**Background**

Laboratories that work with 96-well microplates mix them on a vortex mixer. Most need four plates mixed at once, and eight on busy days. We want an unpowered holder: a tray for four microplates that twists onto the mixer's head, and a second tray for four more that stacks on the first.

**Goals**

- Hold standard plates: 127.76 x 85.48 mm, 14.35 mm high, with flanges 2.41, 6.10 or 7.62 mm high. A full plate weighs 70 g. Plates run open or under sealing film; lids need not fit.
- Keep every plate seated from 300 to 2,500 rpm, with no resonance in that range.
- A plate goes in and comes out by hand, with no fastening step and no more than 30 N.
- The second tray goes on and off without tools, and sheds no loose parts.
- Make 3,000 two-tray sets a year, at no more than €60 a set for parts and assembly, with tooling under €150,000.

**Constraints**

- The mixer's orbit is 4.9 mm across. It carries 1.1 kg at most, plates included. Its 3,500 rpm touch mode is outside this duty.
- The head has a square opening for a 36 mm square, with edges 4.7 mm thick, a centring boss for a 25 mm bore, and corner detents. The holder locks with an eighth of a turn counter-clockwise. These sizes are provisional and must be measured on the mixer before tooling.
- In plan, the holder stays within 320 x 240 mm, to clear neighbouring equipment.
- The room is at 4 to 40 °C. The holder is wiped with mild detergent or 70% ethanol, and is not autoclaved.
- Spilled liquid must not run straight into the mixer's socket.

The designer's answer:

**What 2,500 rpm asks**

The orbit's radius is 2.45 mm and 2,500 rpm is 262 rad/s, so everything on the head feels 0.00245 x 262² = 168 m/s². A 70 g plate pulls sideways with 12 N. The full 1.1 kg pulls with 185 N, and I take 210 N to allow for the stack's sway. The direction turns 42 times a second, so anything loose will hammer.

Eight full plates weigh 560 g, which leaves 540 g for both trays and everything on them. Two plain 290 x 207 mm aluminium sheets, 2 mm thick, would weigh 650 g before they had a single wall. So the trays are ribbed plastic.

Four plates side by side need at least 4 x 86 = 344 mm, over the 320 mm limit. Two by two fits. I set the rows 110 mm apart, which leaves a channel 24 mm wide between them for the tier's fastenings, and put an 18.6 mm rib between the columns. With its corners the holder measures 290 x 207 mm.

**Keeping a plate down without a clip**

A plain pocket 128.6 mm long leaves the plate 0.84 mm of play, and it would rattle. Foam at the outer end is quiet but weak: a strip 66 mm long touching over 2.2 mm, at about 20 kPa, gives 3 N. Even over a full 6.1 mm flange it would give only 8 N against the 12 N needed.

So the work goes to rubber. Each pocket has two TPE corners, each with a clamp pad 4 mm wide that the plate squeezes by 1.1 mm. I estimate 14 N a pad, or about 30 N with the foam. This drives the inner end of the plate under a lip that spans 60 mm of the middle rib. The lip leans out at 5 degrees, so it wedges the flange down. Between the 2.41 and 6.10 mm flange heights it stands nearly upright, so the short flange lies only 0.1 mm further in and keeps most of the grip, an estimated 23 N. A narrow rib in each corner presses 0.25 mm on the long side. Ramps on pads and foam let the plate go straight down, and a scallop about 50 mm long in the outer wall lets a finger lift it out.

The corners could be overmoulded, but that needs a second shot in both large tray moulds. Separate corners come from one small mould with a left and a right cavity, and push onto barbed pegs. The tooling budget settles it. A stainless rod joins each pair of corners and holds down the top of the foam. It is a tube, 4.5 mm across with a 0.3 mm wall, at 2.5 g. A solid rod weighs 10 g, and eight of those would add 60 g and break the mixer's limit.

**A second tray that must not rock**

The upper tray sits 21.7 mm above the lower one. That leaves 15.7 mm over the lower floor: 1.35 mm above a plate, enough for film.

Two M4 thumb screws in the channel, 219 mm apart, clamp the tray's ends through spacers onto brass inserts. They cannot stop it rocking about the line that joins them. Two more screws could, at the cost of fourteen more turns. I use a central knob with a quarter-turn lock instead. Its spring pulls two props, 120 mm apart, onto shoulders on the lower tray. The spring has 1.4 mm wire, a 15.6 mm mean diameter and two active coils, so about 4.4 N/mm. Compressed 7.5 mm it gives 33 N, or about 31 N once the hub sags half a millimetre. The upper tier pulls with about 100 N, 12.7 mm above the props' feet, and tips with 1.27 N m. The spring holds with 31 N x 60 mm = 1.86 N m.

Each prop is hollow and slips over a pointed guide pin, which finds it from 2.4 mm aside before the knob's stem reaches its keyhole. The knob is held in its tray by two ears, and each screw by an O-ring on its waist.

**From the mixer to the tray**

The square that locks into the head has a neck behind it, which is an undercut. Moulded into the lower tray, it would put slides into the largest mould and tie that mould to provisional socket sizes. So the drive foot is a separate piece in PBT-GF30, stiff and small enough to retool. Its centre is closed against spills. Four EPDM dampers are squeezed 0.7 mm onto the head and take up play; then four hard skids land, so the stack does not rock on rubber.

Eight tapping screws hold the foot, in rows 116 and 76 mm apart. With 210 N acting 35 mm above the joint, the moment is 7.4 N m. Across the shorter spacing, with two screws a side, that is 48 N a screw.

Resonance decides the lower tray's depth. Its ends reach about 80 mm beyond the foot. I deepen the ribs by 18 mm into a keel that tapers from the whole deck to 130 x 86 mm at the foot. A rib 24 mm deep is 64 times as stiff as a 6 mm one of the same thickness. The foot's gussets rise 25 mm into the channel beam and the middle rib.

**Making 3,000 sets**

Both trays are injection moulded in PC-ABS, with 1.6 mm walls, 1.4 mm floors and 1 mm ribs. Each lip and peg barb has a window below it, so the moulds simply open and shut, with no slides. The windows also drain spills. Corners, knob and foot are injection moulded too, the dampers compression moulded. The foam is an extruded profile and the rod is cut tube. The thumb screws are turned, and the spring is coiled. Inserts, foot screws, wave washers and O-rings are bought.

Assembly starts with the inserts, heat-set in the lower tray. The dampers are pulled into the foot and the foot is screwed on. Foam strips are stuck to the end walls; each rod is pushed into two corners, and the set is pressed onto its pegs. On the upper tray the spring and knob go in next, then the washers and thumb screws, and last the O-rings from below.

**Verdicts**

- Four plates, or eight: met; each pocket is 128.6 x 86 mm, and its lip covers all three flange heights. Film fits.
- Plates seated to 2,500 rpm: to be tested. I estimate 30 N of grip, or 23 N on the lowest flange, against 14.7 N on the upper tier with sway. The weak case is a short plate with the lowest flange in a pocket 0.2 mm too long: 13 to 14 N, which falls short unless the ribs' friction makes it up. Before release the clamp pads must be made softer and squeezed further, so that a plate's length matters less.
- No resonance: to be tested. I estimate 68 Hz against 42 Hz. The ends may still swing about 1 mm at top speed, so full plates should be sealed there. The brief lets them run open, so the ends must be stiffened unless the laboratory agrees to film.
- Plate force of 30 N: to be tested. I estimate 22 N in and up to 27 N out when lifted flat, about half that when tilted. A 7.62 mm flange squeezes the pads 0.13 mm more, which makes about 30 N out, with nothing to spare; the softer pads must lower that.
- Second tray without tools or loose parts: missed. It needs no tools and its own small parts stay held, but the knob must be locked before a run, and nothing enforces that. With the screws forgotten too, half a kilo of tray and plates could be flung off, so before release the knob must get arms that lie across all four upper pockets until it is locked, within the 10 g to spare. Its quarter turn must change too, as that would only swing the arms from one gap between the plates to the next. An eighth would bring them over the pockets, but at the middle of the lugs, 5.4 mm out, it is only 4.2 mm of arc. Half a lug and half its keyhole take 3.4 mm, which leaves 0.8 mm for a ramp and a detent. So the lugs, ramps, stops and keyholes have to be worked out afresh, with arms that also stop a tray from going on unlocked when it was loaded beforehand. The model has none of this. The screws carry the shear by friction: 100 N at a coefficient of 0.15 needs 333 N a screw, close to what fingers give, so that clamping is to be tested.
- Mass: to be tested. It works out at 530 + 560 = 1,090 g, but the 10 g to spare is only 2% of the holder, so the first mouldings must be weighed.
- Plan size: met once locked, 290 x 207 mm, or 295 x 212 mm with the orbit, but missed while the holder is twisted on or off: its corners sweep a circle about 350 mm across. Four bare plates, 256 x 171 mm, would already sweep 307 mm, over the 240 mm limit, so trimming cannot cure it. Can neighbouring equipment leave room for that, or the mixer be drawn clear for the twist?
- Socket fit: to be tested on the mixer. The sizes are provisional, and draft narrows the foot's bore from 25 mm at its mouth to 24.6 mm at its top. The boss must be measured before tooling, and the bore opened to suit.
- Temperature and wiping: to be tested, above all the pads' grip at 40 °C, and ethanol on the PC-ABS round screws and inserts. Bleach should stay off the steel.
- Spills: met; the foot's closed flange, 72 mm across, covers the 36 mm socket. The upper tray's windows lie over the ends of the lower plates, though, so a spill up there can wet them. May the laboratory seal the lower plates, or must the windows get drip guards?
- Cost and tooling: not costed. Parts, assembly and moulds must be priced against €60 a set and €150,000 before release. Slide-free tray moulds, push-on corners and bought hardware serve them.

The touch mode, at 58 Hz, comes too near the resonance and must be barred in the instructions. Plates should not be stored in the trays, because the pads would take a set. The lower tray is meant to be loaded on the mixer, not on a bench.

design.py (build123d, millimetres) builds the pieces and their assembly, and ends with product, the parts list, where each made piece names the folder of its shop programs. Its other words: bodies: what moves as one, the first standing still; joins: how the copies of a body hold; joints: a tree, each at 0 in the pose drawn; after: joints that move first; holds_by: the pair that keeps a setting, or hand, or load; stops: copies that meet at the end of a range; followers: pushed along until they touch; springs: their two ends; order: each copy with the way it comes from, and how far; show: about six seconds of the product at work; stands: false if it is held, hung or bolted down; mounted: what a wall, door or bench holds; comes_out: pulls right out; prop: only held or worked on; bends: pressed aside as the other moves; part_of: the larger machine; carries: the load of its use; yearly: how many are made in a year; spec: the ratings, loads, sizes and flows of such a product; turn: leaves its place by turning. Part 1 of 2:

FILE: design.py
"""Stackable four-place microplate tray for a vortex mixer: two tiers, eight plates."""
import functools
import math

from build123d import *


DRAFT, FINE_DRAFT, SHUT_OFF = 1, 0.5, 3
WALL, FLOOR_T, RIB, FIT = 1.6, 1.4, 1, 0.05
ROOT_R, CELL_R = 0.5, 0.7  # radii at the roots of ribs and walls, and in the upright corners between them
ON_FLOOR = (Align.CENTER, Align.CENTER, Align.MIN)


def lean(height, angle=DRAFT):
    """How far a drafted face draws back over its height."""
    return height * math.tan(math.radians(angle))


# Microplate, ANSI/SLAS 1 to 4 (SBS plate, wells 96), medium flange
PLATE_L, PLATE_W, PLATE_H, PLATE_R, FLANGE_H, FLANGE_W = 127.76, 85.48, 14.35, 3.2, 6.1, 1.6
PLATE_WALL, PLATE_CHAMFER, PLATE_RIB, PLATE_RIB_X, PLATE_RIB_Y = 1.1, 6, 0.8, 36, 27
SHORT_FLANGE, TALL_FLANGE, FLANGE_TOL = 2.41, 7.62, 0.38  # the standard's other two flanges, and its tolerance on their heights
WELL_PITCH, WELL_D, WELL_OUTSIDE, WELL_DEPTH, WELL_RIM = 9, 6.8, 8.2, 10.7, 0.5

# Tray; heights count from its lower rim, widths hold at that rim
TIER, TRAY_H, FLOOR = 21.7, 17, 6
HALF_L, HALF_W, ROW = 128.4, 102.5, 55
NEST_L, NEST_W = 128.6, 86  # SBS nest; the draft opens its width to 86.2 at the floor
SPINE_W, HUB_D, NEST_R = 18.6, 28.6, 1.5
FLOOR_R = 0.35  # along both long sides of a pocket's floor; the plate's flange stays clear of it
EDGE_R, LEAD_IN = 2.4, 0.6
SCALLOP_R, SCALLOP_Z, SCALLOP_BLEND = 35, 6.5, 3
SCALLOP_L = 2 * math.sqrt(SCALLOP_R ** 2 - (SCALLOP_Z + SCALLOP_R - TRAY_H) ** 2)
LEDGE_H, BRIDGE_H, BRIDGE_W = 7.5, 12.3, 4.6
BEAM_H = BRIDGE_H  # the base tray's channel is raised to a box beam
END_X, END_WALL, END_L = 143.8, 2.4, 68.4
LIP_L, LIP_ANGLE, LIP_SLOT = 60, 5, 2.4  # each lip leans out over a flange of any height, above a window in the floor
RIB_X, RIB_Y, WALL_SLOT = (58, 109.5), 38, 1.5  # underside ribs, and the slot that cores out a long wall
MARK_H, MARK_LINE = 0.5, 1
LOCK_X, LOCK_W, LOCK_H, LOCK_EYE, SHACKLE_W, SHACKLE_H = 22.5, 5, 4.2, 1.6, 3, 2.5
ARROW, ARROW_HEAD, ARROW_TILT = ((31.5, 0), (30.5, 3.3), (28.8, 5.8)), 2.8, 10
NEST_X = SPINE_W / 2 - lean(FLOOR)
LIP_Z = FLOOR + TALL_FLANGE + LEAD_IN
LIP_X = NEST_X + lean(LIP_Z - FLOOR - SHORT_FLANGE, LIP_ANGLE)
LIP_ROOT = (NEST_X - lean(1, LIP_ANGLE), FLOOR + SHORT_FLANGE - 1)
MEDIUM_X = NEST_X + lean(FLANGE_H - SHORT_FLANGE, LIP_ANGLE)
SHORT_X = MEDIUM_X - 0.1  # the lip stands nearly upright between these two flanges, so that the pads press on both alike
LIP_FACE = (LIP_ROOT, *((SHORT_X + lean(dz, LIP_ANGLE), FLOOR + SHORT_FLANGE + dz) for dz in (-FLANGE_TOL, FLANGE_TOL)),
            (MEDIUM_X - lean(FLANGE_TOL, LIP_ANGLE), FLOOR + FLANGE_H - FLANGE_TOL), (LIP_X, LIP_Z))
COLUMN = MEDIUM_X + PLATE_L / 2
CHANNEL_W = 2 * ROW - NEST_W

# Corner, TPE of 55 Shore A; its arcs and those of its seat share one centre
CORNER_X, CORNER_Y, CORNER_R, LONG_LEG, END_LEG = 137, 40.8, 7.8, 7.6, 6.4
CORNER_DROP, CORNER_TOP = 4, 18
CORNER_TOP_R, CORNER_LIP_R, CORNER_EDGE_R = 3.4, 1.6, 1
SEAT_R, PEG_WALL, PEG_LEG, PEG_H, PEG_GRIP = 5.8, 1.6, 4.8, 10.5, 0.15
HOOK, PEG_BARB, PEG_BARB_Z = 0.8, 0.8, 8  # a hook under the rim and a barb on the peg face each other
PAD_L, PAD_X, PAD_GRIP, PAD_RAMP = 2, -6.5, 0.25, 6  # a narrow rib that bears on the foot of the plate's flange
# A pocket's two clamp pads, drawn unsqueezed, drive the plate under its lip. With the foam they press harder than the orbit pulls.
CLAMP_L, CLAMP_Y, CLAMP_GRIP = 4, -5.8, 1.1
RELIEF_L = 1  # the seat flares at the end of each leg
TOE, TOE_L = (-3.5, 4), 6  # the stacking tray's toes press 0.3 into the crests of the lower corners
ROD_D, ROD_X, ROD_Z = 4.5, 141.3, 14.2
ROD_L, ROD_WALL, ROD_CHAMFER, ROD_GRIP = 80, 0.3, 0.1, 0.2  # thin tube, to keep the ends light

# Foam bumper: soft closed-cell EPDM profile, drawn unsqueezed. It damps the plate's end between the clamp pads, and presses with 3 N.
BUMPER_L, BUMPER_H, BUMPER_T = 66, 6.2, 6  # its top is caught under the rod
BUMPER_NOSE, BUMPER_RAMP = 2.2, 2.8  # the nose bears on every flange, and the ramp above it leads the plate in
BUMPER_X = END_X - END_WALL + lean(FLOOR)

# Knob and its quarter-turn lock; the knob's own heights count from its underside
KNOB_D, KNOB_BASE, KNOB_GAP = 18, 3, 1
BAR_L, BAR_T, BAR_H, BAR_R = 27.6, 4, 10, 5.5
STEM_D, STEM_BORE, STEM_L, BORE_L = 8, 4, 23, 23.5  # the open stem ends above the corners' soles
LUG_D, LUG_SPAN, LUG_DROP, EAR_DROP = 3, 13.6, 21.3, 13.9  # lugs lock under the base's turret, ears hold the knob in its tray
STEM_PLAY, LUG_PLAY, KEY_PLAY, KEY_R, KEY_LEAD = 0.15, 0.1, 0.4, 7.4, 0.8
SPRING_D, SPRING_WIRE, SPRING_COILS, SPRING_FREE = 17, 1.4, 2, 16.5
CUP_D, CUP_Z, GUIDE_D, GUIDE_Z = 17.6, 9, 12, 16
KNOB_TURN, KNOB_RISE, DETENT = 90, 1.3, 0.5
NOTCH, NOTCH_ANGLE, EAR_PLAY, STOP_BORE, ENTRY = 0.4, 30, 0.05, 11, 135  # open detent, stops and keyhole for the ears
TURRET_D, HUB_STOP_GAP, CAM_D, STOP_H = 22, 0.7, 14.8, 2.5  # the gap stays open when locked, so the props take the spring
KNOB_Z = TIER + TRAY_H + KNOB_GAP
SPRING_FITTED = TRAY_H + KNOB_GAP - CUP_Z
EAR_Z = TRAY_H + KNOB_GAP - EAR_DROP + LUG_D / 2
CAM_Z = KNOB_Z - LUG_DROP + LUG_D / 2
TURRET_Z = CAM_Z + KNOB_RISE + DETENT + WALL
CAM = ((15, TURRET_Z - WALL), (33, CAM_Z + 0.9), (48, CAM_Z + 0.2), (64, CAM_Z - DETENT),
       (69, CAM_Z - DETENT), (85, CAM_Z - FIT))  # angle and height of the ramp

# Guide pins on the base tray, and the props of the stacking tray that slip over them
PROP_Y, PROP_D, PROP_DROP = 60, 10, 3.7
PIN_D, PIN_Z, PIN_TIP, PIN_CONE, PIN_PLAY = 7, 31, 2.5, 4, 0.3  # they enter well before the knob's stem

# Thumb screw M4; heights count from its shoulder
SCREW_X, HEAD_D, HEAD_H, HEAD_CHAMFER, NECK_D, NECK_H = RIB_X[-1], 16, 4.5, 0.8, 10, 7.5
SCREW_D, SCREW_PITCH, SCREW_TURNS, SCREW_HOLE = 4, 0.7, 7, 4.5
WAIST_D, COLLAR_L, THREAD_L, THREAD_CHAMFER = 3, 1.5, 5.5, 0.5  # the collar centres the wave washer
KNURL_DEPTH = 0.15  # a fine knurl on the head's rim
RING_CORD = 1  # an O-ring on the waist keeps the screw in its tray
WAVE_D, WAVE_HOLE, WAVE_T = 9, 4.3, 0.5  # DIN 137 B wave washer, drawn flat
INSERT_D, INSERT_HOLE, INSERT_L, INSERT_ROOM = 5.7, 5.6, 6, 1
INSERT_HEAD, INSERT_HEAD_H, INSERT_SEAT = 8, 1, 8.3  # the spacer bears on the insert's head
TOWER_D, SPACER_D, SPACER_BORE, SPACER_DROP, SPACER_TOP = 11.5, 9.5, 5.5, 3, 5
SCREW_Z = TIER + LEDGE_H + WAVE_T
INSERT_Z = TIER - SPACER_DROP
SCREW_L = SCREW_Z - INSERT_Z + SCREW_TURNS * SCREW_PITCH

# Drive foot and dampers; the square twist socket is the mixer maker's own, and its sizes are estimates
SQUARE, SQUARE_H, SQUARE_R, NOTCH_D, NECK_R = 36, 4, 3, 2.4, 1
SQUARE_LEAD_W, SQUARE_LEAD_H = 2, 1  # the square's top edges run under the socket's edges and draw the dampers down
FOOT_NECK, FOOT_BORE, FOOT_UNDER, FOOT_D, FOOT_FLANGE = 33, 25, 12, 72, 2.8
GUSSET_T, GUSSET_H, GUSSET_TIP, GUSSET_PLAY = 2.4, 25, 4, 0.3  # they rise into the base tray's channel and middle rib
GUSSET_R = 0.8  # at the roots of gussets and skids
SKID_W, SKID_H = 4, 3.3  # hard skids land on the mixer's head once the dampers are squeezed by 0.7
FOOT_SCREW_D, FOOT_SCREW_L, FOOT_SCREW_HOLE = 3.5, 13, 4
PAN_D, PAN_H, PILOT_D, PILOT_BOSS, LIP_GAP = 6.6, 2.9, 2.9, 7.2, 10
DAMPER_R, DAMPER_DOME, DAMPER_NECK, BARB_D, BARB_H = 30, 4, 4.5, 5.6, 3  # half-round buffers of 50 Shore A
KEEL, KEEL_L, KEEL_W = 18, 130, 86  # deep ribs keep the rocking resonance well above the top speed
HUB_BORE, RIB_BORE, CHANNEL_BORE = HUB_D - 2 * WALL, SPINE_W - 2 * WALL, CHANNEL_W - 2 * WALL
FOOT_SCREWS = [(i * x, j * y) for x, y in ((RIB_X[0], (CHANNEL_BORE + PILOT_BOSS) / 2), ((RIB_BORE + PILOT_BOSS) / 2, RIB_Y))
               for i in (-1, 1) for j in (-1, 1)]
ARM_X, ARM_Y = RIB_X[0] + PILOT_BOSS / 2, RIB_Y + PILOT_BOSS / 2
FOOT_H = FOOT_UNDER + FOOT_FLANGE
BASE_Z = FOOT_H + KEEL


def quarter(radius, leg_x=TIER, leg_y=TIER):
    """A plan with one corner rounded about the origin, and legs that reach back from there."""
    with BuildSketch() as plan:
        with Locations((-leg_x, -leg_y)):
            Rectangle(leg_x + radius, leg_y + radius, align=Align.MIN)
        fillet(plan.vertices().sort_by(Axis((0, 0, 0), (1, 1, 0)))[-1], radius)
    return plan.sketch


def outline(inset=0):
    """The tray's plan: a deck with four tongues that carry the corners."""
    with BuildSketch() as plan:
        Rectangle(2 * (HALF_L - inset), 2 * (HALF_W - inset))
        with GridLocations(0, 2 * ROW, 1, 2):
            RectangleRounded(2 * (CORNER_X + SEAT_R - inset), 2 * (CORNER_Y + SEAT_R - inset), SEAT_R - inset)
    return plan.sketch


def peg(grip=0):
    """The angled peg that a corner is pushed over, with a barb on its inner face. The corner's slot is narrower by grip."""
    face = SEAT_R - PEG_WALL + grip
    with BuildPart() as part:
        with BuildSketch():
            add(quarter(SEAT_R, PEG_LEG, PEG_LEG))
            add(quarter(face), mode=Mode.SUBTRACT)
        extrude(amount=PEG_H)
        draft(part.faces().filter_by(Axis.Z, reverse=True), Plane.XY, DRAFT)
        with BuildSketch(Plane.XZ.offset(1)):
            x = face + lean(PEG_BARB_Z)
            Polygon((x - PEG_BARB, PEG_BARB_Z), (x + LEAD_IN, PEG_BARB_Z), (x + LEAD_IN, PEG_H), (face + lean(PEG_H), PEG_H), (x - PEG_BARB, PEG_BARB_Z + LEAD_IN), align=None)
        extrude(amount=PEG_LEG - 2)
    return part.part


def barb_window():
    """The room under a peg's barb, open to the underside."""
    face = SEAT_R - PEG_WALL
    with BuildPart() as part:
        with BuildSketch(Plane.XZ.offset(1)):
            x = face + lean(PEG_BARB_Z)
            Polygon((face - 2 * PEG_BARB - LEAD_IN, 0), (face, 0), (x, PEG_BARB_Z), (x - 2 * PEG_BARB, PEG_BARB_Z), align=None)
        extrude(amount=PEG_LEG - 2)
        draft(part.faces().filter_by(Axis.Y), Plane.XY.offset(PEG_BARB_Z), SHUT_OFF)
    return part.part


def fourfold(shape):
    """A feature of one pocket, repeated in all four."""
    pair = [shape, shape.mirror(Plane.YZ)]
    return pair + [one.mirror(Plane.XZ) for one in pair]


def at_corners(shape):
    """A feature of one corner, repeated at all eight."""
    return fourfold(Pos(CORNER_X, ROW + CORNER_Y) * shape) + fourfold(Pos(CORNER_X, ROW - CORNER_Y) * shape.mirror(Plane.XZ))


def along_lips(gap, *points):
    """A section in x and z, drawn along each of the four lips, with a gap where a screw boss lies beneath. Its ends lean as shut-offs."""
    with BuildPart() as part:
        with BuildSketch(Plane.XZ.offset(ROW)):
            Polygon(*points, align=None)
        extrude(amount=LIP_L / 2, both=True)
        if gap:
            with Locations((0, -RIB_Y)):
                Box(2 * TIER, gap, 2 * TIER, mode=Mode.SUBTRACT)
    lengths = [length.draft(length.faces().filter_by(Axis.Y), Plane.XY.offset(TRAY_H), SHUT_OFF) for length in part.solids()]
    return [one for length in lengths for one in fourfold(length)]


def windows(gap):
    """The room under the lips and under the pegs' barbs, open to the underside."""
    x = LIP_ROOT[0] - lean(LIP_ROOT[1], FINE_DRAFT)
    lips = along_lips(gap, (x, 0), (x + LIP_SLOT, 0), (x + LIP_SLOT - lean(LIP_Z, SHUT_OFF), LIP_Z), *reversed(LIP_FACE))
    return lips + at_corners(barb_window())


def crest(part):
    """The edges along the tops of the walls."""
    return [e for e in part.edges() if min(v.Z for v in e.vertices()) > FLOOR + 0.1 and abs(e.center().X) < HALF_L - 1]


def on_floor(part, axis):
    """The edges that run along an axis at the level of the pockets' floors."""
    return part.edges().filter_by(axis).filter_by_position(Axis.Z, FLOOR - FIT, FLOOR + FIT)


@functools.cache
def walls():
    """Floor, long walls, middle rib and hub."""
    with BuildPart() as part:
        with BuildSketch() as plan:
            Rectangle(2 * HALF_L, 2 * HALF_W)
            Rectangle(2 * HALF_L, 2 * ROW + NEST_W, mode=Mode.SUBTRACT)
            Rectangle(SPINE_W, 2 * HALF_W)
            Circle(HUB_D / 2)
            fillet([v for v in plan.vertices() if abs(v.X) < HUB_D and abs(v.Y) < HALF_W - 1 and abs(v.Y) > 1], NEST_R)
        extrude(amount=TRAY_H, taper=DRAFT)
        # finger scallops
        with BuildSketch(Plane.XZ) as scallops:
            with Locations((0, TRAY_H)):
                Rectangle(2 * END_X, TIER, align=(Align.CENTER, Align.MIN))
            with Locations((-COLUMN, SCALLOP_Z + SCALLOP_R), (COLUMN, SCALLOP_Z + SCALLOP_R)):
                Circle(SCALLOP_R)
            fillet([v for v in scallops.vertices() if abs(v.Y - TRAY_H) < 0.01 and abs(v.X) < HALF_L], SCALLOP_BLEND)
        extrude(amount=HALF_W, both=True, mode=Mode.SUBTRACT)
        fillet([e for e in crest(part) if max(abs(v.Y) for v in e.vertices()) < ROW + NEST_W / 2 + LEAD_IN], LEAD_IN)
        extrude(outline(), amount=FLOOR, taper=DRAFT)
        fillet([e for e in crest(part) if abs(e.center().Y) > HALF_W - 1], EDGE_R)
    return part.part


def ledge(length, height):
    """A length of the channel or a bridge, with a lead-in toward each pocket."""
    with BuildPart() as part:
        with BuildSketch():
            Rectangle(length, CHANNEL_W)
        extrude(amount=height, taper=DRAFT)
        chamfer(part.edges().group_by(Axis.Z)[-1].filter_by(Axis.X), LEAD_IN)
    return part.part


def cove():
    """The rounded root of a long wall; it runs on under the scallop."""
    y, height, start = ROW + NEST_W / 2 + lean(FLOOR), FLOOR_R + FIT, SPINE_W / 2 + 2 * NEST_R
    with BuildPart() as part:
        with BuildSketch(Plane.YZ.offset(start).shift_origin((start, y, FLOOR))) as section:
            Polygon((-1, -1), (1, -1), (1, height), (lean(height), height), (0, 0), (-1, 0), align=None)
            fillet(section.vertices().sort_by_distance((0, 0))[0], FLOOR_R)
        extrude(amount=HALF_L - LEAD_IN - start)
    return part.part


def tray(channel_h, lip_gap=0):
    """What both trays share, before they are cored out."""
    with BuildPart() as part:
        add(walls())
        add(ledge(2 * HALF_L, channel_h))
        if channel_h < BRIDGE_H:
            with GridLocations(2 * HALF_L - BRIDGE_W, 0, 2, 1):
                add(ledge(BRIDGE_W, BRIDGE_H))
        # end walls under the rods, and pegs for the corners
        with BuildSketch():
            with GridLocations(2 * END_X - END_WALL, 2 * ROW, 2, 2):
                Rectangle(END_WALL, END_L)
        extrude(amount=ROD_Z - ROD_D / 2, taper=DRAFT)
        add(at_corners(peg()))
        # rounded roots of the end walls, the channel and the long walls
        fillet([e for e in on_floor(part, Axis.Y) if abs(abs(e.center().X) - BUMPER_X) < FIT and e.length > END_L / 2], ROOT_R)
        fillet([e for e in on_floor(part, Axis.X) if abs(e.center().Y) < CHANNEL_W and e.length > HALF_L / 2], FLOOR_R)
        add(fourfold(cove()))
        # lips that wedge the plates' flanges down
        add(along_lips(lip_gap, (0, LIP_ROOT[1]), *LIP_FACE, (LIP_X - LEAD_IN / 2, TRAY_H), (0, TRAY_H)))
        add(windows(lip_gap), mode=Mode.SUBTRACT)
    return part.part


def braces():
    """Plan of the base tray's screw bosses, and of the ribs that run from the outer ones to its corners."""
    boss = Vector(FOOT_SCREWS[3])
    slant = math.degrees(math.atan2(ROW + CORNER_Y - boss.Y, HALF_L - boss.X))
    with BuildSketch() as plan:
        with Locations(Location(boss, slant)):
            Rectangle(HALF_L, RIB, align=(Align.MIN, Align.CENTER))
        mirror(about=Plane.XZ)
        mirror(about=Plane.YZ)
        with Locations(FOOT_SCREWS):
            Circle(PILOT_BOSS / 2)
    return plan.sketch


def cell(plan, z0, z1):
    """A drafted hollow from z0 up to z1, rounded in its corners and at its ceiling."""
    with BuildPart() as part:
        with BuildSketch(Plane.XY.offset(z0)):
            add(plan)
            offset(amount=-CELL_R)
            offset(amount=CELL_R)
        extrude(amount=z1 - z0, taper=FINE_DRAFT)
        fillet(part.edges().group_by(Axis.Z)[-1], ROOT_R)
    return part.part


def hollows(channel_h, keel=0):
    """The cells between the ribs: under the pockets, the channel, the middle rib and the long walls. A keel deepens and braces them."""
    with BuildSketch() as ribs:
        with Locations([(side * x, 0) for x in RIB_X for side in (1, -1)]):
            Rectangle(RIB, 2 * HALF_W)
        with GridLocations(0, 2 * RIB_Y, 1, 2):
            Rectangle(2 * END_X, RIB)
        with GridLocations(SCREW_X + HALF_L, 0, 2, 1):
            Rectangle(HALF_L - SCREW_X, RIB)
        Circle(HUB_BORE / 2 + RIB)
    with BuildSketch() as pockets:
        add(outline(WALL))
        Rectangle(RIB_BORE + 2 * RIB, 2 * HALF_W, mode=Mode.SUBTRACT)
        Rectangle(2 * END_X, CHANNEL_BORE + 2 * RIB, mode=Mode.SUBTRACT)
        add(ribs.sketch, mode=Mode.SUBTRACT)
        if keel:
            add(braces(), mode=Mode.SUBTRACT)
    with BuildSketch() as channel:
        Rectangle(2 * (HALF_L - WALL), CHANNEL_BORE)
        Rectangle(RIB_BORE + 2 * RIB, CHANNEL_W, mode=Mode.SUBTRACT)
        add(ribs.sketch, mode=Mode.SUBTRACT)
    with BuildSketch() as spine:
        Rectangle(RIB_BORE, 2 * (HALF_W - WALL))
        add(ribs.sketch, mode=Mode.SUBTRACT)
        Circle(HUB_BORE / 2)
    with BuildSketch() as long_walls:
        Rectangle(2 * (HALF_L - WALL), 2 * (HALF_W - WALL))
        Rectangle(2 * HALF_L, 2 * (HALF_W - WALL - WALL_SLOT - lean(keel, FINE_DRAFT)), mode=Mode.SUBTRACT)
        Rectangle(RIB_BORE + 2 * RIB, 2 * HALF_W, mode=Mode.SUBTRACT)
        with GridLocations(2 * COLUMN, 0, 2, 1):
            Rectangle(SCALLOP_L + WALL, 2 * HALF_W, mode=Mode.SUBTRACT)
        add(ribs.sketch, mode=Mode.SUBTRACT)
    ceilings = {pockets: FLOOR - FLOOR_T, channel: channel_h - WALL, spine: TRAY_H - WALL, long_walls: TRAY_H - EDGE_R}
    return [cell(face, -keel, ceiling) for plan, ceiling in ceilings.items() for face in plan.faces()]


def turned(*points):
    """A solid of revolution about z from (radius, height) points."""
    with BuildPart() as part:
        with BuildSketch(Plane.XZ):
            Polygon(*points, align=None)
        revolve(axis=Axis.Z)
    return part.part


def post(d, z0, z1, angle=DRAFT):
    """A drafted round post or hole that is d across at z0 and narrows toward z1."""
    return turned((0, z0), (d / 2, z0), (d / 2 - lean(abs(z1 - z0), angle), z1), (0, z1))


def keyhole(play, z0, z1, angle=FINE_DRAFT):
    """Passes the knob's stem and lugs, with that play at z0; it opens toward z1."""
    with BuildPart() as part:
        with BuildSketch(Plane.XY.offset(z0)):
            Circle(KEY_R)
            Rectangle(2 * KEY_R, LUG_D + 2 * play, mode=Mode.INTERSECT)
            Circle(STEM_D / 2 + play)
        extrude(amount=z1 - z0)
        draft(part.faces().filter_by(Axis.Z, reverse=True), Plane.XY.offset(z0), math.copysign(angle, z0 - z1))
    return part.part


def base_keyhole():
    return keyhole(KEY_PLAY, TURRET_Z - KEY_LEAD, TRAY_H)


def ear_keyhole():
    return Rot(0, 0, ENTRY) * keyhole(STEM_PLAY, EAR_Z + KNOB_RISE - NOTCH, TRAY_H)


def pin_hollow():
    return post(PIN_D - 2 * WALL, TRAY_H - WALL, PIN_Z - PIN_CONE, FINE_DRAFT)


def make_base_tray():
    ceiling, stop_z = TURRET_Z - WALL, CAM_Z - STOP_H
    with BuildPart() as track:  # the room that one lug sweeps
        for angle, height in CAM:
            with BuildSketch(Plane.XZ.rotated((0, 0, angle))):
                with Locations((STEM_D / 2 - 1, stop_z - 1)):
                    Rectangle(KEY_R - STEM_D / 2 + 2, height - stop_z + 1, align=Align.MIN)
        loft(ruled=True)
    with BuildPart() as cam:
        add(post(CAM_D, ceiling, stop_z))
        with PolarLocations(0, 2):
            add(track.part, mode=Mode.SUBTRACT)
        with BuildSketch(Plane.XZ):  # the cradle in which the lugs rest against their stops
            with Locations((0, CAM_Z - LUG_D)):
                SlotOverall(2 * LUG_D, LUG_D + 2 * LUG_PLAY, rotation=90)
        extrude(amount=CAM_D, both=True, mode=Mode.SUBTRACT)

    body, cells = tray(BEAM_H, LIP_GAP), hollows(BEAM_H, KEEL)
    with BuildPart() as part:
        add(body)
        # keel: the ribs deepen toward the foot, and leave room for its gussets
        with BuildSketch():
            Rectangle(2 * HALF_L - WALL, 2 * HALF_W - WALL)
        with BuildSketch(Plane.XY.offset(-KEEL)):
            Rectangle(KEEL_L, KEEL_W)
        loft()
        add(cells, mode=Mode.SUBTRACT)
        with BuildSketch(Plane.XY.offset(-KEEL)) as cross:
            Rectangle(2 * (ARM_X + RIB), CHANNEL_BORE)
            Rectangle(RIB_BORE, 2 * (ARM_Y + RIB))
            fillet(cross.vertices().sort_by_distance((0, 0))[:4], GUSSET_R)
        extrude(amount=GUSSET_H + LEAD_IN, taper=FINE_DRAFT, mode=Mode.SUBTRACT)
        extrude(offset(cross.sketch, ROOT_R, kind=Kind.INTERSECTION, mode=Mode.PRIVATE), ROOT_R, taper=45, mode=Mode.SUBTRACT)  # clears their roots
        with Locations(FOOT_SCREWS):
            add(post(PILOT_D, -KEEL, FLOOR - FLOOR_T, FINE_DRAFT), mode=Mode.SUBTRACT)
        # turret on the hub, with ramps, detents and stops under its roof, and a keyhole with a lead-in
        add(post(TURRET_D, TRAY_H, TURRET_Z))
        add(post(TURRET_D - 2 * WALL, TRAY_H - WALL, ceiling), mode=Mode.SUBTRACT)
        add(cam.part)
        add(base_keyhole(), mode=Mode.SUBTRACT)
        add(keyhole(KEY_PLAY, TURRET_Z - KEY_LEAD, TURRET_Z, 45), mode=Mode.SUBTRACT)
        # guide pins, each on a shoulder that carries a prop
        with GridLocations(0, 2 * PROP_Y, 1, 2):
            add(post(PROP_D, TRAY_H, TIER - PROP_DROP))
            add(turned((0, TRAY_H), (PIN_D / 2, TRAY_H), (PIN_D / 2 - lean(PIN_Z - TRAY_H, FINE_DRAFT), PIN_Z - PIN_CONE), (PIN_TIP / 2, PIN_Z), (0, PIN_Z)))
            add(pin_hollow(), mode=Mode.SUBTRACT)
        # towers for the M4 inserts
        with GridLocations(2 * SCREW_X, 0, 2, 1):
            add(post(TOWER_D, BEAM_H - WALL, INSERT_Z))
            add(post(INSERT_HOLE, INSERT_Z, INSERT_Z - INSERT_L - INSERT_ROOM, 0), mode=Mode.SUBTRACT)
            add(post(INSERT_SEAT, INSERT_Z, INSERT_Z - INSERT_HEAD_H, 0), mode=Mode.SUBTRACT)
    return part.part


def make_stacking_tray():
    body, cells = tray(LEDGE_H), hollows(LEDGE_H)
    skirt_z, stop_z, track_z = TURRET_Z + HUB_STOP_GAP - TIER, EAR_Z + FIT, EAR_Z + KNOB_RISE - NOTCH
    with BuildPart() as toe:
        with BuildSketch(Plane.XY.offset(FLOOR - FLOOR_T)), Locations(TOE):
            Rectangle(TOE_L, WALL)
        extrude(amount=FLOOR_T - FLOOR - CORNER_DROP, taper=FINE_DRAFT)
    with BuildPart() as part:
        add(body)
        add(cells, mode=Mode.SUBTRACT)
        add(at_corners(toe.part))
        # the knob's spring draws two props onto the guide pins' shoulders
        with GridLocations(0, 2 * PROP_Y, 1, 2):
            add(post(PROP_D, TRAY_H - WALL, -PROP_DROP, FINE_DRAFT))
            add(post(PIN_D + PIN_PLAY, -PROP_DROP, TRAY_H - WALL, FINE_DRAFT), mode=Mode.SUBTRACT)
        # spring cup, with a skirt that lands on the turret if the hub is leant on, and stem guide
        add(post(CUP_D + 2 * WALL, TRAY_H - WALL, skirt_z, FINE_DRAFT))
        add(post(CUP_D, skirt_z, stop_z - KNOB_GAP - NOTCH), mode=Mode.SUBTRACT)
        add(post(CUP_D, TRAY_H, CUP_Z, FINE_DRAFT), mode=Mode.SUBTRACT)
        add(post(GUIDE_D, CUP_Z, GUIDE_Z))
        # under the cup each ear runs in a track between two stops, and clicks into a notch at the open end
        with BuildSketch(Plane.XY.offset(skirt_z)):
            with PolarLocations(0, 2), Locations((-LUG_D / 2 - EAR_PLAY,) * 2):
                Rectangle(CUP_D, CUP_D, align=Align.MIN)
            with Locations(Rot(0, 0, ENTRY)):
                Rectangle(CUP_D, LUG_D + 2 * STEM_PLAY)
            Circle(KEY_R, mode=Mode.INTERSECT)
            Circle(STOP_BORE / 2)
        extrude(amount=track_z - skirt_z, mode=Mode.SUBTRACT)
        # with the knob pushed down, the ears pass under the shut end's stops on their way from the keyhole
        with BuildSketch(Plane.XY.offset(skirt_z)):
            with PolarLocations(0, 2):
                Polygon((0, 0), (0, CUP_D), Vector(CUP_D, 0).rotate(Axis.Z, ENTRY), align=None)
            Circle(KEY_R, mode=Mode.INTERSECT)
        extrude(amount=stop_z - skirt_z, mode=Mode.SUBTRACT)
        with BuildSketch(Plane.YZ):
            depth = NOTCH + LUG_D / 2 * (1 / math.cos(math.radians(NOTCH_ANGLE)) - 1)
            half = depth / math.tan(math.radians(NOTCH_ANGLE))
            Polygon((-half, track_z), (half, track_z), (0, track_z + depth), align=None)
        extrude(amount=LUG_SPAN / 2 + 2 * STEM_PLAY, both=True, mode=Mode.SUBTRACT)
        add(ear_keyhole(), mode=Mode.SUBTRACT)
        # spacers round the thumb screws
        with GridLocations(2 * SCREW_X, 0, 2, 1):
            add(post(SPACER_D, LEDGE_H - WALL, -SPACER_DROP, FINE_DRAFT))
            add(post(SPACER_BORE, -SPACER_DROP, SPACER_TOP, FINE_DRAFT), mode=Mode.SUBTRACT)
            add(post(SCREW_HOLE, 0, LEDGE_H, 0), mode=Mode.SUBTRACT)
        # raised arrows, with a shut padlock on the right and an open one on the left
        with BuildSketch(Plane.XY.offset(LEDGE_H)):
            SlotArc(Edge.make_three_point_arc(*ARROW), MARK_LINE)
            with Locations(ARROW[-1]):
                RegularPolygon(ARROW_HEAD, 3, rotation=ARROW_TILT)
            with Locations((LOCK_X, LOCK_H / 2)):
                Rectangle(LOCK_W, LOCK_H)
                Circle(LOCK_EYE / 2, mode=Mode.SUBTRACT)
            mirror(about=Plane.YZ)
            for x, gape in ((LOCK_X, 0), (SHACKLE_W - LOCK_X, MARK_LINE)):
                bow = (x - SHACKLE_W / 2, LOCK_H), (x, LOCK_H + SHACKLE_H), (x + SHACKLE_W / 2, LOCK_H + gape)
                SlotArc(Edge.make_three_point_arc(*bow), MARK_LINE)
        extrude(amount=MARK_H)
    return part.part


def seat_relief():
    """Flares a corner's seat at the ends of its legs, where core and cavity shut on each other."""
    height = CORNER_DROP + FLOOR
    r = SEAT_R - lean(FLOOR) + lean(height, SHUT_OFF)
    with BuildPart() as part:
        with BuildSketch(Plane.XY.offset(-CORNER_DROP)):
            Polygon((-TIER, -TIER), (r, -TIER), (r, RELIEF_L - END_LEG), (RELIEF_L - LONG_LEG, r), (-TIER, r), align=None)
        extrude(amount=height, taper=SHUT_OFF)
    return part.part


def make_right_corner():
    top = CORNER_TOP
    inner = (NEST_X + NEST_L - CORNER_X, NEST_W / 2 + lean(FLOOR) - CORNER_Y)
    with BuildPart() as part:
        with BuildSketch(Plane.XY.offset(-CORNER_DROP)):
            add(quarter(CORNER_R, LONG_LEG, END_LEG))
        extrude(amount=CORNER_DROP + top)
        draft(part.faces().filter_by(Axis.Z, reverse=True), Plane.XY.offset(-CORNER_DROP), FINE_DRAFT)
        for level, radius in ((-1, CORNER_TOP_R), (0, CORNER_EDGE_R)):
            fillet([e for e in part.edges().group_by(Axis.Z)[level] if min(e.center().X, e.center().Y) > 1 - END_LEG], radius)
        # the nook for the plate; its rounded edges lead the plate in
        with BuildPart(mode=Mode.SUBTRACT):
            for plane, face, radius, mode in ((Plane.XZ, inner[0], CORNER_TOP_R, Mode.ADD), (Plane.YZ, inner[1], CORNER_LIP_R, Mode.INTERSECT)):
                with BuildSketch(plane) as nook:
                    Polygon((-TIER, FLOOR), (face, FLOOR), (face + lean(top - FLOOR, FINE_DRAFT), top), (TIER, top), (TIER, TIER), (-TIER, TIER), align=None)
                    fillet(nook.vertices().sort_by_distance((face, top))[0], radius)
                extrude(amount=TIER, both=True, mode=mode)
        # grip rib on the long leg and clamp pad on the end leg, each with a long ramp above it
        for plane, tip, face, length in ((Plane.YZ.offset(PAD_X), PLATE_W / 2 - PAD_GRIP - CORNER_Y, inner[1], PAD_L),
                                         (Plane.XZ.offset(-CLAMP_Y), COLUMN + PLATE_L / 2 - CLAMP_GRIP - CORNER_X, inner[0], -CLAMP_L)):
            with BuildSketch(plane):
                root = face + LEAD_IN
                Polygon((tip, FLOOR), (root, FLOOR), (root, FLOOR + SHORT_FLANGE + PAD_RAMP), (tip, FLOOR + SHORT_FLANGE), align=None)
            extrude(amount=length)
        # seat on the tray's tongue, slot for the peg and its barb, and a hook under the rim
        extrude(quarter(SEAT_R), amount=FLOOR, taper=DRAFT, mode=Mode.SUBTRACT)
        add(peg(PEG_GRIP), mode=Mode.SUBTRACT)
        with BuildSketch(Plane.XY.offset(-CORNER_DROP)):
            add(quarter(SEAT_R))
        extrude(amount=CORNER_DROP, taper=math.degrees(math.atan(HOOK / CORNER_DROP)), mode=Mode.SUBTRACT)
        add(seat_relief(), mode=Mode.SUBTRACT)
        # blind hole for the rod
        with BuildSketch(Plane.XZ.offset(CORNER_Y - ROD_L / 2)):
            with Locations((ROD_X - CORNER_X, ROD_Z)):
                Circle((ROD_D - ROD_GRIP) / 2)
        extrude(amount=END_LEG, mode=Mode.SUBTRACT)
    return part.part


def make_left_corner():
    return make_right_corner().mirror(Plane.XZ)


def make_rod():
    with BuildPart() as part:
        Cylinder(ROD_D / 2, ROD_L)
        chamfer(part.edges().filter_by(GeomType.CIRCLE), ROD_CHAMFER)
        Hole(ROD_D / 2 - ROD_WALL)
    return part.part


def bumper_section():
    """Across the profile: x from the end wall toward the plate, y up from the floor. Its heel clears the wall's root."""
    return ((ROOT_R, 0), (BUMPER_T, 0), (BUMPER_T, BUMPER_NOSE), (BUMPER_T - BUMPER_RAMP, BUMPER_H),
            (-lean(BUMPER_H), BUMPER_H), (-lean(ROOT_R), ROOT_R))


def make_foam_bumper():
    with BuildPart() as part:
        with BuildSketch():
            Polygon(*bumper_section(), align=None)
        extrude(amount=BUMPER_L / 2, both=True)
    return part.part


def stem_bore():
    return post(STEM_BORE, -STEM_L, BORE_L - STEM_L, FINE_DRAFT)


def make_knob():
    with BuildPart() as bar:
        with BuildSketch(Plane.XZ) as side:
            Rectangle(BAR_L, BAR_H, align=(Align.CENTER, Align.MIN))
            fillet(side.vertices().group_by(Axis.Y)[-1], BAR_R)
        extrude(amount=BAR_T / 2, both=True)
        fillet([e for e in bar.edges() if abs(e.center().Y) > 1 and e.center().Z > 1], LEAD_IN)
    with BuildPart() as part:
        Cylinder(KNOB_D / 2, KNOB_BASE, align=ON_FLOOR)
        fillet(part.edges().sort_by(Axis.Z)[-1], KNOB_BASE / 2)
        add(bar.part)
        fillet([e for e in part.edges().filter_by(Axis.X) if abs(e.center().Z - KNOB_BASE) < 0.01], LEAD_IN)
        add(post(STEM_D, 0, -STEM_L, 0))
        chamfer(part.edges().sort_by(Axis.Z)[0], LEAD_IN)
        with BuildSketch(Plane.XZ):
            with Locations((0, -EAR_DROP), (0, -LUG_DROP)):
                Circle(LUG_D / 2)
        extrude(amount=LUG_SPAN / 2, both=True)
        add(stem_bore(), mode=Mode.SUBTRACT)
    return part.part


def make_spring():
    with BuildPart() as part:  # a coil with closed ends, drawn as its envelope
        with BuildSketch():
            Circle(SPRING_D / 2)
            Circle(SPRING_D / 2 - SPRING_WIRE, mode=Mode.SUBTRACT)
        extrude(amount=SPRING_FITTED)
    return part.part


def make_thumb_screw():
    with BuildPart() as part:
        with Locations((0, 0, NECK_H)):
            Cylinder(HEAD_D / 2, HEAD_H, align=ON_FLOOR)
        chamfer(part.edges().filter_by(GeomType.CIRCLE), HEAD_CHAMFER)
        Cylinder(NECK_D / 2, NECK_H, align=ON_FLOOR)
        with Locations((0, 0, -SCREW_L)):
            Cylinder(SCREW_D / 2, THREAD_L, align=ON_FLOOR)
            chamfer(part.edges(Select.LAST).filter_by(GeomType.CIRCLE), THREAD_CHAMFER)
        with Locations((0, 0, -COLLAR_L)):
            Cylinder(SCREW_D / 2, COLLAR_L, align=ON_FLOOR)
        chamfer(part.edges().filter_by_position(Axis.Z, -COLLAR_L - FIT, FIT - COLLAR_L), THREAD_CHAMFER)
        Cylinder(WAIST_D / 2, SCREW_L - THREAD_L, align=(Align.CENTER, Align.CENTER, Align.MAX))
    return part.part


def gusset(reach):
    """A rib across the foot's flange, highest over the neck."""
    with BuildPart() as part:
        with BuildSketch():
            Rectangle(2 * reach, GUSSET_T)
        extrude(amount=GUSSET_H, taper=FINE_DRAFT)
        with BuildSketch(Plane.XZ):
            Polygon((-reach, 0), (reach, 0), (reach, GUSSET_TIP), (FOOT_NECK / 2, GUSSET_H), (-FOOT_NECK / 2, GUSSET_H), (-reach, GUSSET_TIP), align=None)
        extrude(amount=GUSSET_T, both=True, mode=Mode.INTERSECT)
    return part.part


def detent_notch():
    """Takes one of the socket's detents, at a corner of the square."""
    return Pos((SQUARE / 2 - SQUARE_R) * math.sqrt(2) + SQUARE_R + NOTCH_D / 4, 0) * post(NOTCH_D, SQUARE_H, 0, -DRAFT)


def make_drive_foot():
    long_gusset, cross_gusset, notch = gusset(ARM_X), gusset(ARM_Y), detent_notch()
    with BuildPart() as part:
        with BuildSketch():
            RectangleRounded(SQUARE, SQUARE, SQUARE_R, rotation=45)
        extrude(amount=SQUARE_H)
        draft(part.faces().filter_by(Axis.Z, reverse=True), Plane.XY.offset(SQUARE_H), -DRAFT)
        top = part.faces().sort_by(Axis.Z)[-1]
        chamfer(top.edges(), SQUARE_LEAD_W, SQUARE_LEAD_H, reference=top)
        with PolarLocations(0, 4):
            add(notch, mode=Mode.SUBTRACT)
        Cylinder(FOOT_NECK / 2 + NECK_R + FIT, SQUARE_H, align=ON_FLOOR)  # a land for the neck's root
        Cylinder(FOOT_NECK / 2, FOOT_UNDER, align=ON_FLOOR)
        # flange, with an arm for each pair of screws
        with BuildSketch(Plane.XY.offset(FOOT_UNDER)):
            Circle(FOOT_D / 2)
            RectangleRounded(2 * (ARM_X + NECK_R), CHANNEL_BORE + 2 * (PILOT_BOSS + NECK_R), PILOT_BOSS / 2)
            RectangleRounded(RIB_BORE + 2 * (PILOT_BOSS + NECK_R), 2 * (ARM_Y + NECK_R), PILOT_BOSS / 2)
        extrude(amount=FOOT_FLANGE)
        fillet([e for e in part.edges().filter_by(GeomType.CIRCLE) if abs(e.radius - FOOT_NECK / 2) < 0.01], NECK_R)
        with BuildSketch(Plane.XY.offset(FOOT_UNDER - SKID_H)):  # skids, over the square's corners
            with PolarLocations(0, 2, angular_range=180):
                Rectangle(FOOT_D, SKID_W)
        extrude(amount=SKID_H + FOOT_FLANGE / 2)
        fillet(part.edges(Select.NEW), GUSSET_R)
        add(post(FOOT_BORE, 0, FOOT_UNDER), mode=Mode.SUBTRACT)
        fillet(part.edges(Select.LAST).sort_by(Axis.Z)[-1], NECK_R)
        with Locations((0, 0, FOOT_H)):
            with GridLocations(0, CHANNEL_BORE - GUSSET_T - GUSSET_PLAY, 1, 2):
                add(long_gusset)
            with GridLocations(RIB_BORE - GUSSET_T - GUSSET_PLAY, 0, 2, 1):
                add(cross_gusset, rotation=(0, 0, 90))
            fillet([e for e in part.edges() if e.center().Z > FOOT_H - FIT and e.is_interior], GUSSET_R)
            with Locations(FOOT_SCREWS):
                Hole(FOOT_SCREW_HOLE / 2, FOOT_FLANGE)
            with PolarLocations(DAMPER_R, 4, 45):
                Hole(DAMPER_NECK / 2, FOOT_FLANGE)
    return part.part


def make_damper():
    with BuildPart() as part:
        Sphere(DAMPER_DOME)
        split(bisect_by=Plane.XY, keep=Keep.BOTTOM)
        Cylinder(DAMPER_NECK / 2, FOOT_FLANGE, align=ON_FLOOR)
        with Locations((0, 0, FOOT_FLANGE)):
            Cylinder(BARB_D / 2, BARB_H, align=ON_FLOOR)
        chamfer(part.edges().sort_by(Axis.Z)[-1], BARB_H / 2)
    return part.part


def make_microplate():
    deck = PLATE_H - WELL_RIM
    with BuildPart() as part:
        for inset, mode in ((0, Mode.ADD), (PLATE_WALL, Mode.SUBTRACT)):
            with BuildSketch():
                RectangleRounded(PLATE_L - 2 * inset, PLATE_W - 2 * inset, PLATE_R - inset)
            extrude(amount=FLANGE_H - inset, mode=mode)
            with BuildSketch() as body:
                Rectangle(PLATE_L - 2 * (FLANGE_W + inset), PLATE_W - 2 * (FLANGE_W + inset))
                fillet(body.vertices().group_by(Axis.X)[-1], PLATE_R / 2)
                chamfer(body.vertices().group_by(Axis.X)[0], PLATE_CHAMFER)
            extrude(amount=deck - inset, taper=DRAFT, mode=mode)
        with BuildSketch(Plane.XY.offset(FLANGE_H)):  # ribs from the skirt to the wells
            with GridLocations(PLATE_RIB_X, PLATE_W - 4 * FLANGE_W - 2 * PLATE_WALL, 3, 2):
                Rectangle(PLATE_RIB, 2 * FLANGE_W + PLATE_WALL)
            with GridLocations(PLATE_L - WELL_PITCH - 2 * FLANGE_W - PLATE_WALL, 2 * PLATE_RIB_Y, 2, 2):
                Rectangle(WELL_PITCH, PLATE_RIB)
        extrude(amount=deck - FLANGE_H - PLATE_WALL)
        with Locations((0, 0, PLATE_H)), GridLocations(WELL_PITCH, WELL_PITCH, 12, 8):
            Cylinder(WELL_OUTSIDE / 2, WELL_DEPTH + PLATE_WALL, align=(Align.CENTER, Align.CENTER, Align.MAX))
            Hole(WELL_D / 2, WELL_DEPTH)
    return part.part


def make_retaining_ring():
    with BuildPart() as part:
        Torus((WAIST_D + RING_CORD) / 2, RING_CORD / 2)
    return part.part


def make_wave_washer():
    return turned((WAVE_HOLE / 2, 0), (WAVE_D / 2, 0), (WAVE_D / 2, WAVE_T), (WAVE_HOLE / 2, WAVE_T))


def make_insert():
    body, head = INSERT_D / 2, INSERT_HEAD / 2  # the knurl's 6.3 crests melt into the tower; it is drawn at its mean size
    return turned((SCREW_D / 2, 0), (head, 0), (head, -INSERT_HEAD_H), (body, -INSERT_HEAD_H), (body, -INSERT_L), (SCREW_D / 2, -INSERT_L))


def make_foot_screw():
    shank, head = FOOT_SCREW_D / 2, PAN_D / 2
    return turned((0, -FOOT_SCREW_L), (0.2 * shank, -FOOT_SCREW_L), (shank, 0.8 * FOOT_SCREW_D - FOOT_SCREW_L), (shank, 0),
                  (head, 0), (head, 0.6 * PAN_H), (0.7 * head, PAN_H), (0, PAN_H))

BASE, UPPER = Pos(0, 0, BASE_Z), Pos(0, 0, BASE_Z + TIER)
POCKETS = [(side, row) for side in (-1, 1) for row in (-ROW, ROW)]
ENDS = [tier * Pos(0, row) * Rot(0, 0, 90 - 90 * side) for tier in (BASE, UPPER) for side, row in POCKETS]
PLATES = [tier * Pos(side * COLUMN, row, FLOOR) for tier in (BASE, UPPER) for side, row in POCKETS]

if __name__ == "__main__":
    right_corner, left_corner, rod, bumper = make_right_corner(), make_left_corner(), make_rod(), make_foam_bumper()
    thumb_screw, damper, plate, insert, foot_screw = make_thumb_screw(), make_damper(), make_microplate(), make_insert(), make_foot_screw()
    ring, wave_washer = make_retaining_ring(), make_wave_washer()
    screws, under_foot = [BASE * Pos(side * SCREW_X, 0) for side in (-1, 1)], Pos(0, 0, FOOT_UNDER)
    assembly = Compound(children=[
        BASE * make_base_tray(),  # Base tray-1
        UPPER * make_stacking_tray(),  # Stacking tray-1
        *[end * Pos(CORNER_X, CORNER_Y) * right_corner for end in ENDS],  # Right corner
        *[end * Pos(CORNER_X, -CORNER_Y) * left_corner for end in ENDS],  # Left corner
        *[end * Location((ROD_X, 0, ROD_Z), (90, 0, 0)) * rod for end in ENDS],  # Rod
        *[end * Location((BUMPER_X, 0, FLOOR), (90, 180, 0)) * bumper for end in ENDS],  # Foam bumper
        BASE * Pos(0, 0, KNOB_Z) * make_knob(),  # Knob-1
        UPPER * Pos(0, 0, CUP_Z) * make_spring(),  # Spring-1
        *[place * Pos(0, 0, SCREW_Z) * thumb_screw for place in screws],  # Thumb screw
        *[place * Pos(0, 0, TIER + LEDGE_H) * wave_washer for place in screws],  # Wave washer
        *[place * Pos(0, 0, SCREW_Z - SCREW_L + THREAD_L + RING_CORD / 2) * ring for place in screws],  # Retaining ring
        *[place * Pos(0, 0, INSERT_Z) * insert for place in screws],  # Insert
        make_drive_foot(),  # Drive foot-1
        *[under_foot * Pos(x, y) * Rot(180, 0, 0) * foot_screw for x, y in FOOT_SCREWS],  # Foot screw
        *[under_foot * place * damper for place in PolarLocations(DAMPER_R, 4, 45).locations],  # Damper
        *[place * plate for place in PLATES],  # Microplate
    ])


def copies(name, first, last):
    return [f"{name}-{n}" for n in range(first, last + 1)]


def pocket_parts(n):
    return [f"{name}-{n}" for name in ("Right corner", "Left corner", "Rod", "Foam bumper")]


def pocket_joins(n, tray_name):
    right, left, rod, bumper = pocket_parts(n)
    return [*([corner, tray_name, "snap"] for corner in (right, left)), *([rod, corner, "press"] for corner in (right, left)), [bumper, tray_name, "glue"]]


def pocket_steps(n):
    right, left, rod, bumper = pocket_parts(n)
    side = POCKETS[(n - 1) % 4][0]
    return [{"put": [bumper], "from": [-side, 0, 0], "travel": 10},
            {"group": f"end {n}", "steps": [{"put": [rod]}, {"put": [right], "from": [0, side, 0], "travel": 10},
                                            {"put": [left], "from": [0, -side, 0], "travel": 10}]},
            {"put": [f"@end {n}"], "from": UP, "travel": 25}]


def way_out(n):
    """A plate rises along its lip, which cams it into the clamp pads and the foam."""
    return [POCKETS[(n - 1) % 4][0] * math.sin(math.radians(LIP_ANGLE)), 0, math.cos(math.radians(LIP_ANGLE))]


def plate_joint(n):
    joint = {"name": f"plate {n}", "type": "slide", "moves": f"plate {n}", "at": list(PLATES[n - 1].position), "axis": way_out(n), "range": [0, PLATE_LIFT]}
    if n > 4:
        return {**joint, "on": "tier", "loose": True}
    return {**joint, "on": "base", "comes_out": True, "holds_by": [f"Foam bumper-{n}", f"Microplate-{n}"],
            "after": {**UNLOCKED, "tier": TIER_LIFT}}


def plate_step(n):
    return {"put": [f"Microplate-{n}"], "from": way_out(n), "travel": PLATE_LIFT}


# Travels and handling
UP, DOWN = [0, 0, 1], [0, 0, -1]
PLATE_LIFT, TIER_LIFT = 20, 56
ENGAGED = SCREW_TURNS * 360
UNSCREW = ENGAGED + 360  # off its thread, a screw hangs in the stacking tray and is carried away with it
SCREW_RISE = UNSCREW / 360 * SCREW_PITCH
SCREWS = {"left screw": -SCREW_X, "right screw": SCREW_X}
UNLOCKED = {"knob.turn": -KNOB_TURN, **dict.fromkeys(SCREWS, UNSCREW)}
TWIST = {"mate": "vortex mixer head", "grip": "Base tray-1", "at": [0, -HALF_W, BASE_Z + TRAY_H / 2],
         "by": ["detents of the mixer head", "dampers squeezed and rubbing on the mixer head"], "source": "manual for the angle, usual torque"}
TIER_ACT = {"joint": "tier", "grip": "Knob-1", "at": [0, -BAR_T / 2, BASE_Z + KNOB_Z + BAR_H - 2], "hold": "Base tray-1", "by": [], "source": "worked"}
KNOB_ACT = {"joint": "knob.turn", "grip": "Knob-1", "at": [BAR_L / 2 - BAR_R, -BAR_T / 2, BASE_Z + KNOB_Z + BAR_H - 2], "hold": "Stacking tray-1",
            "by": ["Spring-1", ["Knob-1", "Base tray-1"], ["Knob-1", "Stacking tray-1"], ["Spring-1", "Knob-1"]], "source": "worked"}
SCREW_ACT = {"joint": "right screw", "grip": "Thumb screw-2", "at": [SCREW_X + HEAD_D / 2, 0, BASE_Z + SCREW_Z + NECK_H + HEAD_H / 2],
             "hold": "Base tray-1", "by": ["Wave washer-2", ["Thumb screw-2", "Wave washer-2"], ["Thumb screw-2", "Insert-2"]],
             "source": "usual finger torque"}
PLATE_ACT = {"joint": "plate 7", "grip": "Microplate-7", "at": [COLUMN, FLANGE_W - PLATE_W / 2 - ROW, BASE_Z + TIER + TRAY_H], "hold": "Stacking tray-1",
             "by": [[part, "Microplate-7"] for part in ("Foam bumper-7", "Stacking tray-1", "Right corner-7", "Left corner-7")], "source": "worked"}

product = {
    "name": "Stackable four-place microplate tray for a vortex mixer",
    "yearly": 3000,
    "pieces": {
        "Base tray": {"folder": "base_tray", "material": "PC-ABS", "finish": "#6b777d plastic"},
        "Stacking tray": {"folder": "stacking_tray", "material": "PC-ABS", "finish": "#6b777d plastic"},
        "Right corner": {"folder": "right_corner", "material": "TPE", "finish": "black rubber"},
        "Left corner": {"folder": "left_corner", "material": "TPE", "finish": "black rubber"},
        "Rod": {"folder": "rod", "material": "stainless steel 304", "finish": "stainless steel"},
        "Foam bumper": {"folder": "foam_bumper", "material": "foam", "finish": "dark grey foam"},  # self-adhesive closed-cell EPDM
        "Knob": {"folder": "knob", "material": "acetal (POM)", "finish": "black plastic"},
        "Spring": {"folder": "spring", "material": "stainless steel 304", "finish": "stainless steel"},
        "Thumb screw": {"folder": "thumb_screw", "material": "stainless steel 303", "finish": "blackened steel"},
        "Drive foot": {"folder": "drive_foot", "material": "PBT-GF30", "finish": "black plastic"},
        "Damper": {"folder": "damper", "material": "rubber EPDM", "finish": "black rubber"},
        "Retaining ring": {"bought": "ORING 3x1", "material": "rubber EPDM", "finish": "black rubber"},
        "Wave washer": {"bought": "DIN137 M4", "material": "stainless spring steel 301", "finish": "stainless steel"},
        "Insert": {"bought": "headed heat-set insert M4 x 6", "material": "brass C360", "finish": "brass",
                   "threads": [{"male": False, "d": SCREW_D, "pitch": SCREW_PITCH, "from": [0, 0, 0], "to": [0, 0, -INSERT_L]}]},
        "Foot screw": {"bought": "TAPPING 3.5x13", "material": "stainless steel 304", "finish": "stainless steel"},
        "Microplate": {"bought": "96-well microplate, flat bottom", "material": "PS medical", "finish": "clear", "grams": 42, "prop": True},
    },
    "part_of": "vortex mixer", "stands": False, "mounted": ["Drive foot-1"],
    "bodies": {
        "base": ["Base tray-1"],
        "tier": ["Stacking tray-1", "Spring-1", *copies("Wave washer", 1, 2),
                 *(part for n in range(5, 9) for part in pocket_parts(n))],
        "knob": ["Knob-1"],
        **{name: [f"Thumb screw-{n}", f"Retaining ring-{n}"] for n, name in enumerate(SCREWS, 1)},
        **{f"plate {n}": [f"Microplate-{n}"] for n in range(1, 9)},
    },
    "joins": [
        *(join for n in range(1, 9) for join in pocket_joins(n, "Base tray-1" if n <= 4 else "Stacking tray-1")),
        *([insert, "Base tray-1", "press"] for insert in copies("Insert", 1, 2)),  # knurled and heat-set
        *([damper, "Drive foot-1", "snap"] for damper in copies("Damper", 1, 4)),
    ],
    "joints": [
        {"name": "tier", "type": "slide", "on": "base", "moves": "tier", "at": [0, 0, BASE_Z + TIER], "axis": UP,
         "range": [0, TIER_LIFT], "comes_out": True, "after": UNLOCKED, "holds_by": "hand"},
        {"name": "knob", "type": "turn-slide", "on": "tier", "moves": "knob", "at": [0, 0, BASE_Z + KNOB_Z], "axis": UP,
         "range": {"turn": [-KNOB_TURN, 0], "slide": [-DETENT - 0.1, KNOB_RISE]}, "holds_by": ["Knob-1", "Base tray-1"]},
        *({"name": name, "type": "screw", "on": "base", "moves": name, "at": [x, 0, BASE_Z + SCREW_Z], "axis": UP,
           "pitch": SCREW_PITCH, "range": [0, UNSCREW], "comes_out": True} for name, x in SCREWS.items()),
        *(plate_joint(n) for n in range(1, 9)),
    ],
    "followers": [{"joint": "knob.slide", "between": ["Knob-1", "Base tray-1", "Stacking tray-1"], "toward": 1}],
    "stops": [{"joint": "knob.turn", "at": angle, "between": ["Knob-1", tray_name]} for angle, tray_name in ((0, "Base tray-1"), (-KNOB_TURN, "Stacking tray-1"))],
    # the clamp pads, the grip ribs, and the corners under the toes give too
    "bends": [[f"Foam bumper-{n}", f"Microplate-{n}"] for n in range(1, 9)],
    "springs": [{"copy": "Spring-1", "from": ["tier", [0, 0, BASE_Z + TIER + CUP_Z]], "to": ["knob", [0, 0, BASE_Z + KNOB_Z]]}],
    "order": [
        {"put": ["Base tray-1"]},
        {"put": copies("Insert", 1, 2), "from": UP, "travel": 15},
        {"group": "foot", "steps": [{"put": ["Drive foot-1"]}, {"put": copies("Damper", 1, 4), "from": DOWN, "travel": 25}]},
        {"put": ["@foot"], "from": DOWN, "travel": 30},
        {"put": copies("Foot screw", 1, 8), "from": DOWN, "travel": 25},
        *(step for n in range(1, 5) for step in pocket_steps(n)),
        *(plate_step(n) for n in range(1, 5)),
        {"group": "tier", "steps": [
            {"put": ["Stacking tray-1"]},
            *(step for n in range(5, 9) for step in pocket_steps(n)),
            {"put": ["Spring-1"], "from": UP, "travel": 15},
            {"put": ["Knob-1"], "turn": {"at": [0, 0, 0], "axis": UP, "angle": ENTRY - KNOB_TURN}, "from": UP, "travel": 30},
            {"put": copies("Wave washer", 1, 2), "from": UP, "travel": 15},
            {"put": copies("Thumb screw", 1, 2), "from": UP, "travel": 25},
            {"put": copies("Retaining ring", 1, 2), "from": DOWN, "travel": 15}]},
        {"put": ["@tier"], "from": UP, "travel": 40},  # with the knob open and the screws undone; then both are turned home
        *(plate_step(n) for n in range(5, 9)),
    ],
    "show": [
        {"move": {"plate 5": PLATE_LIFT, "plate 8": PLATE_LIFT}, "seconds": 0.7},
        {"move": {"plate 5": 0, "plate 8": 0, "plate 6": PLATE_LIFT, "plate 7": PLATE_LIFT}, "seconds": 0.7},
        {"move": {"plate 6": 0, "plate 7": 0}, "seconds": 0.7},
        {"move": dict.fromkeys(SCREWS, UNSCREW), "seconds": 0.8},
        {"move": {"knob.turn": -KNOB_TURN}, "seconds": 0.6},
        {"move": {"tier": SCREW_RISE}, "seconds": 0.6},
        {"move": {"tier": 0}, "seconds": 0.6},
        {"move": {"knob.turn": 0}, "seconds": 0.6},
        {"move": dict.fromkeys(SCREWS, 0), "seconds": 0.8},
    ],
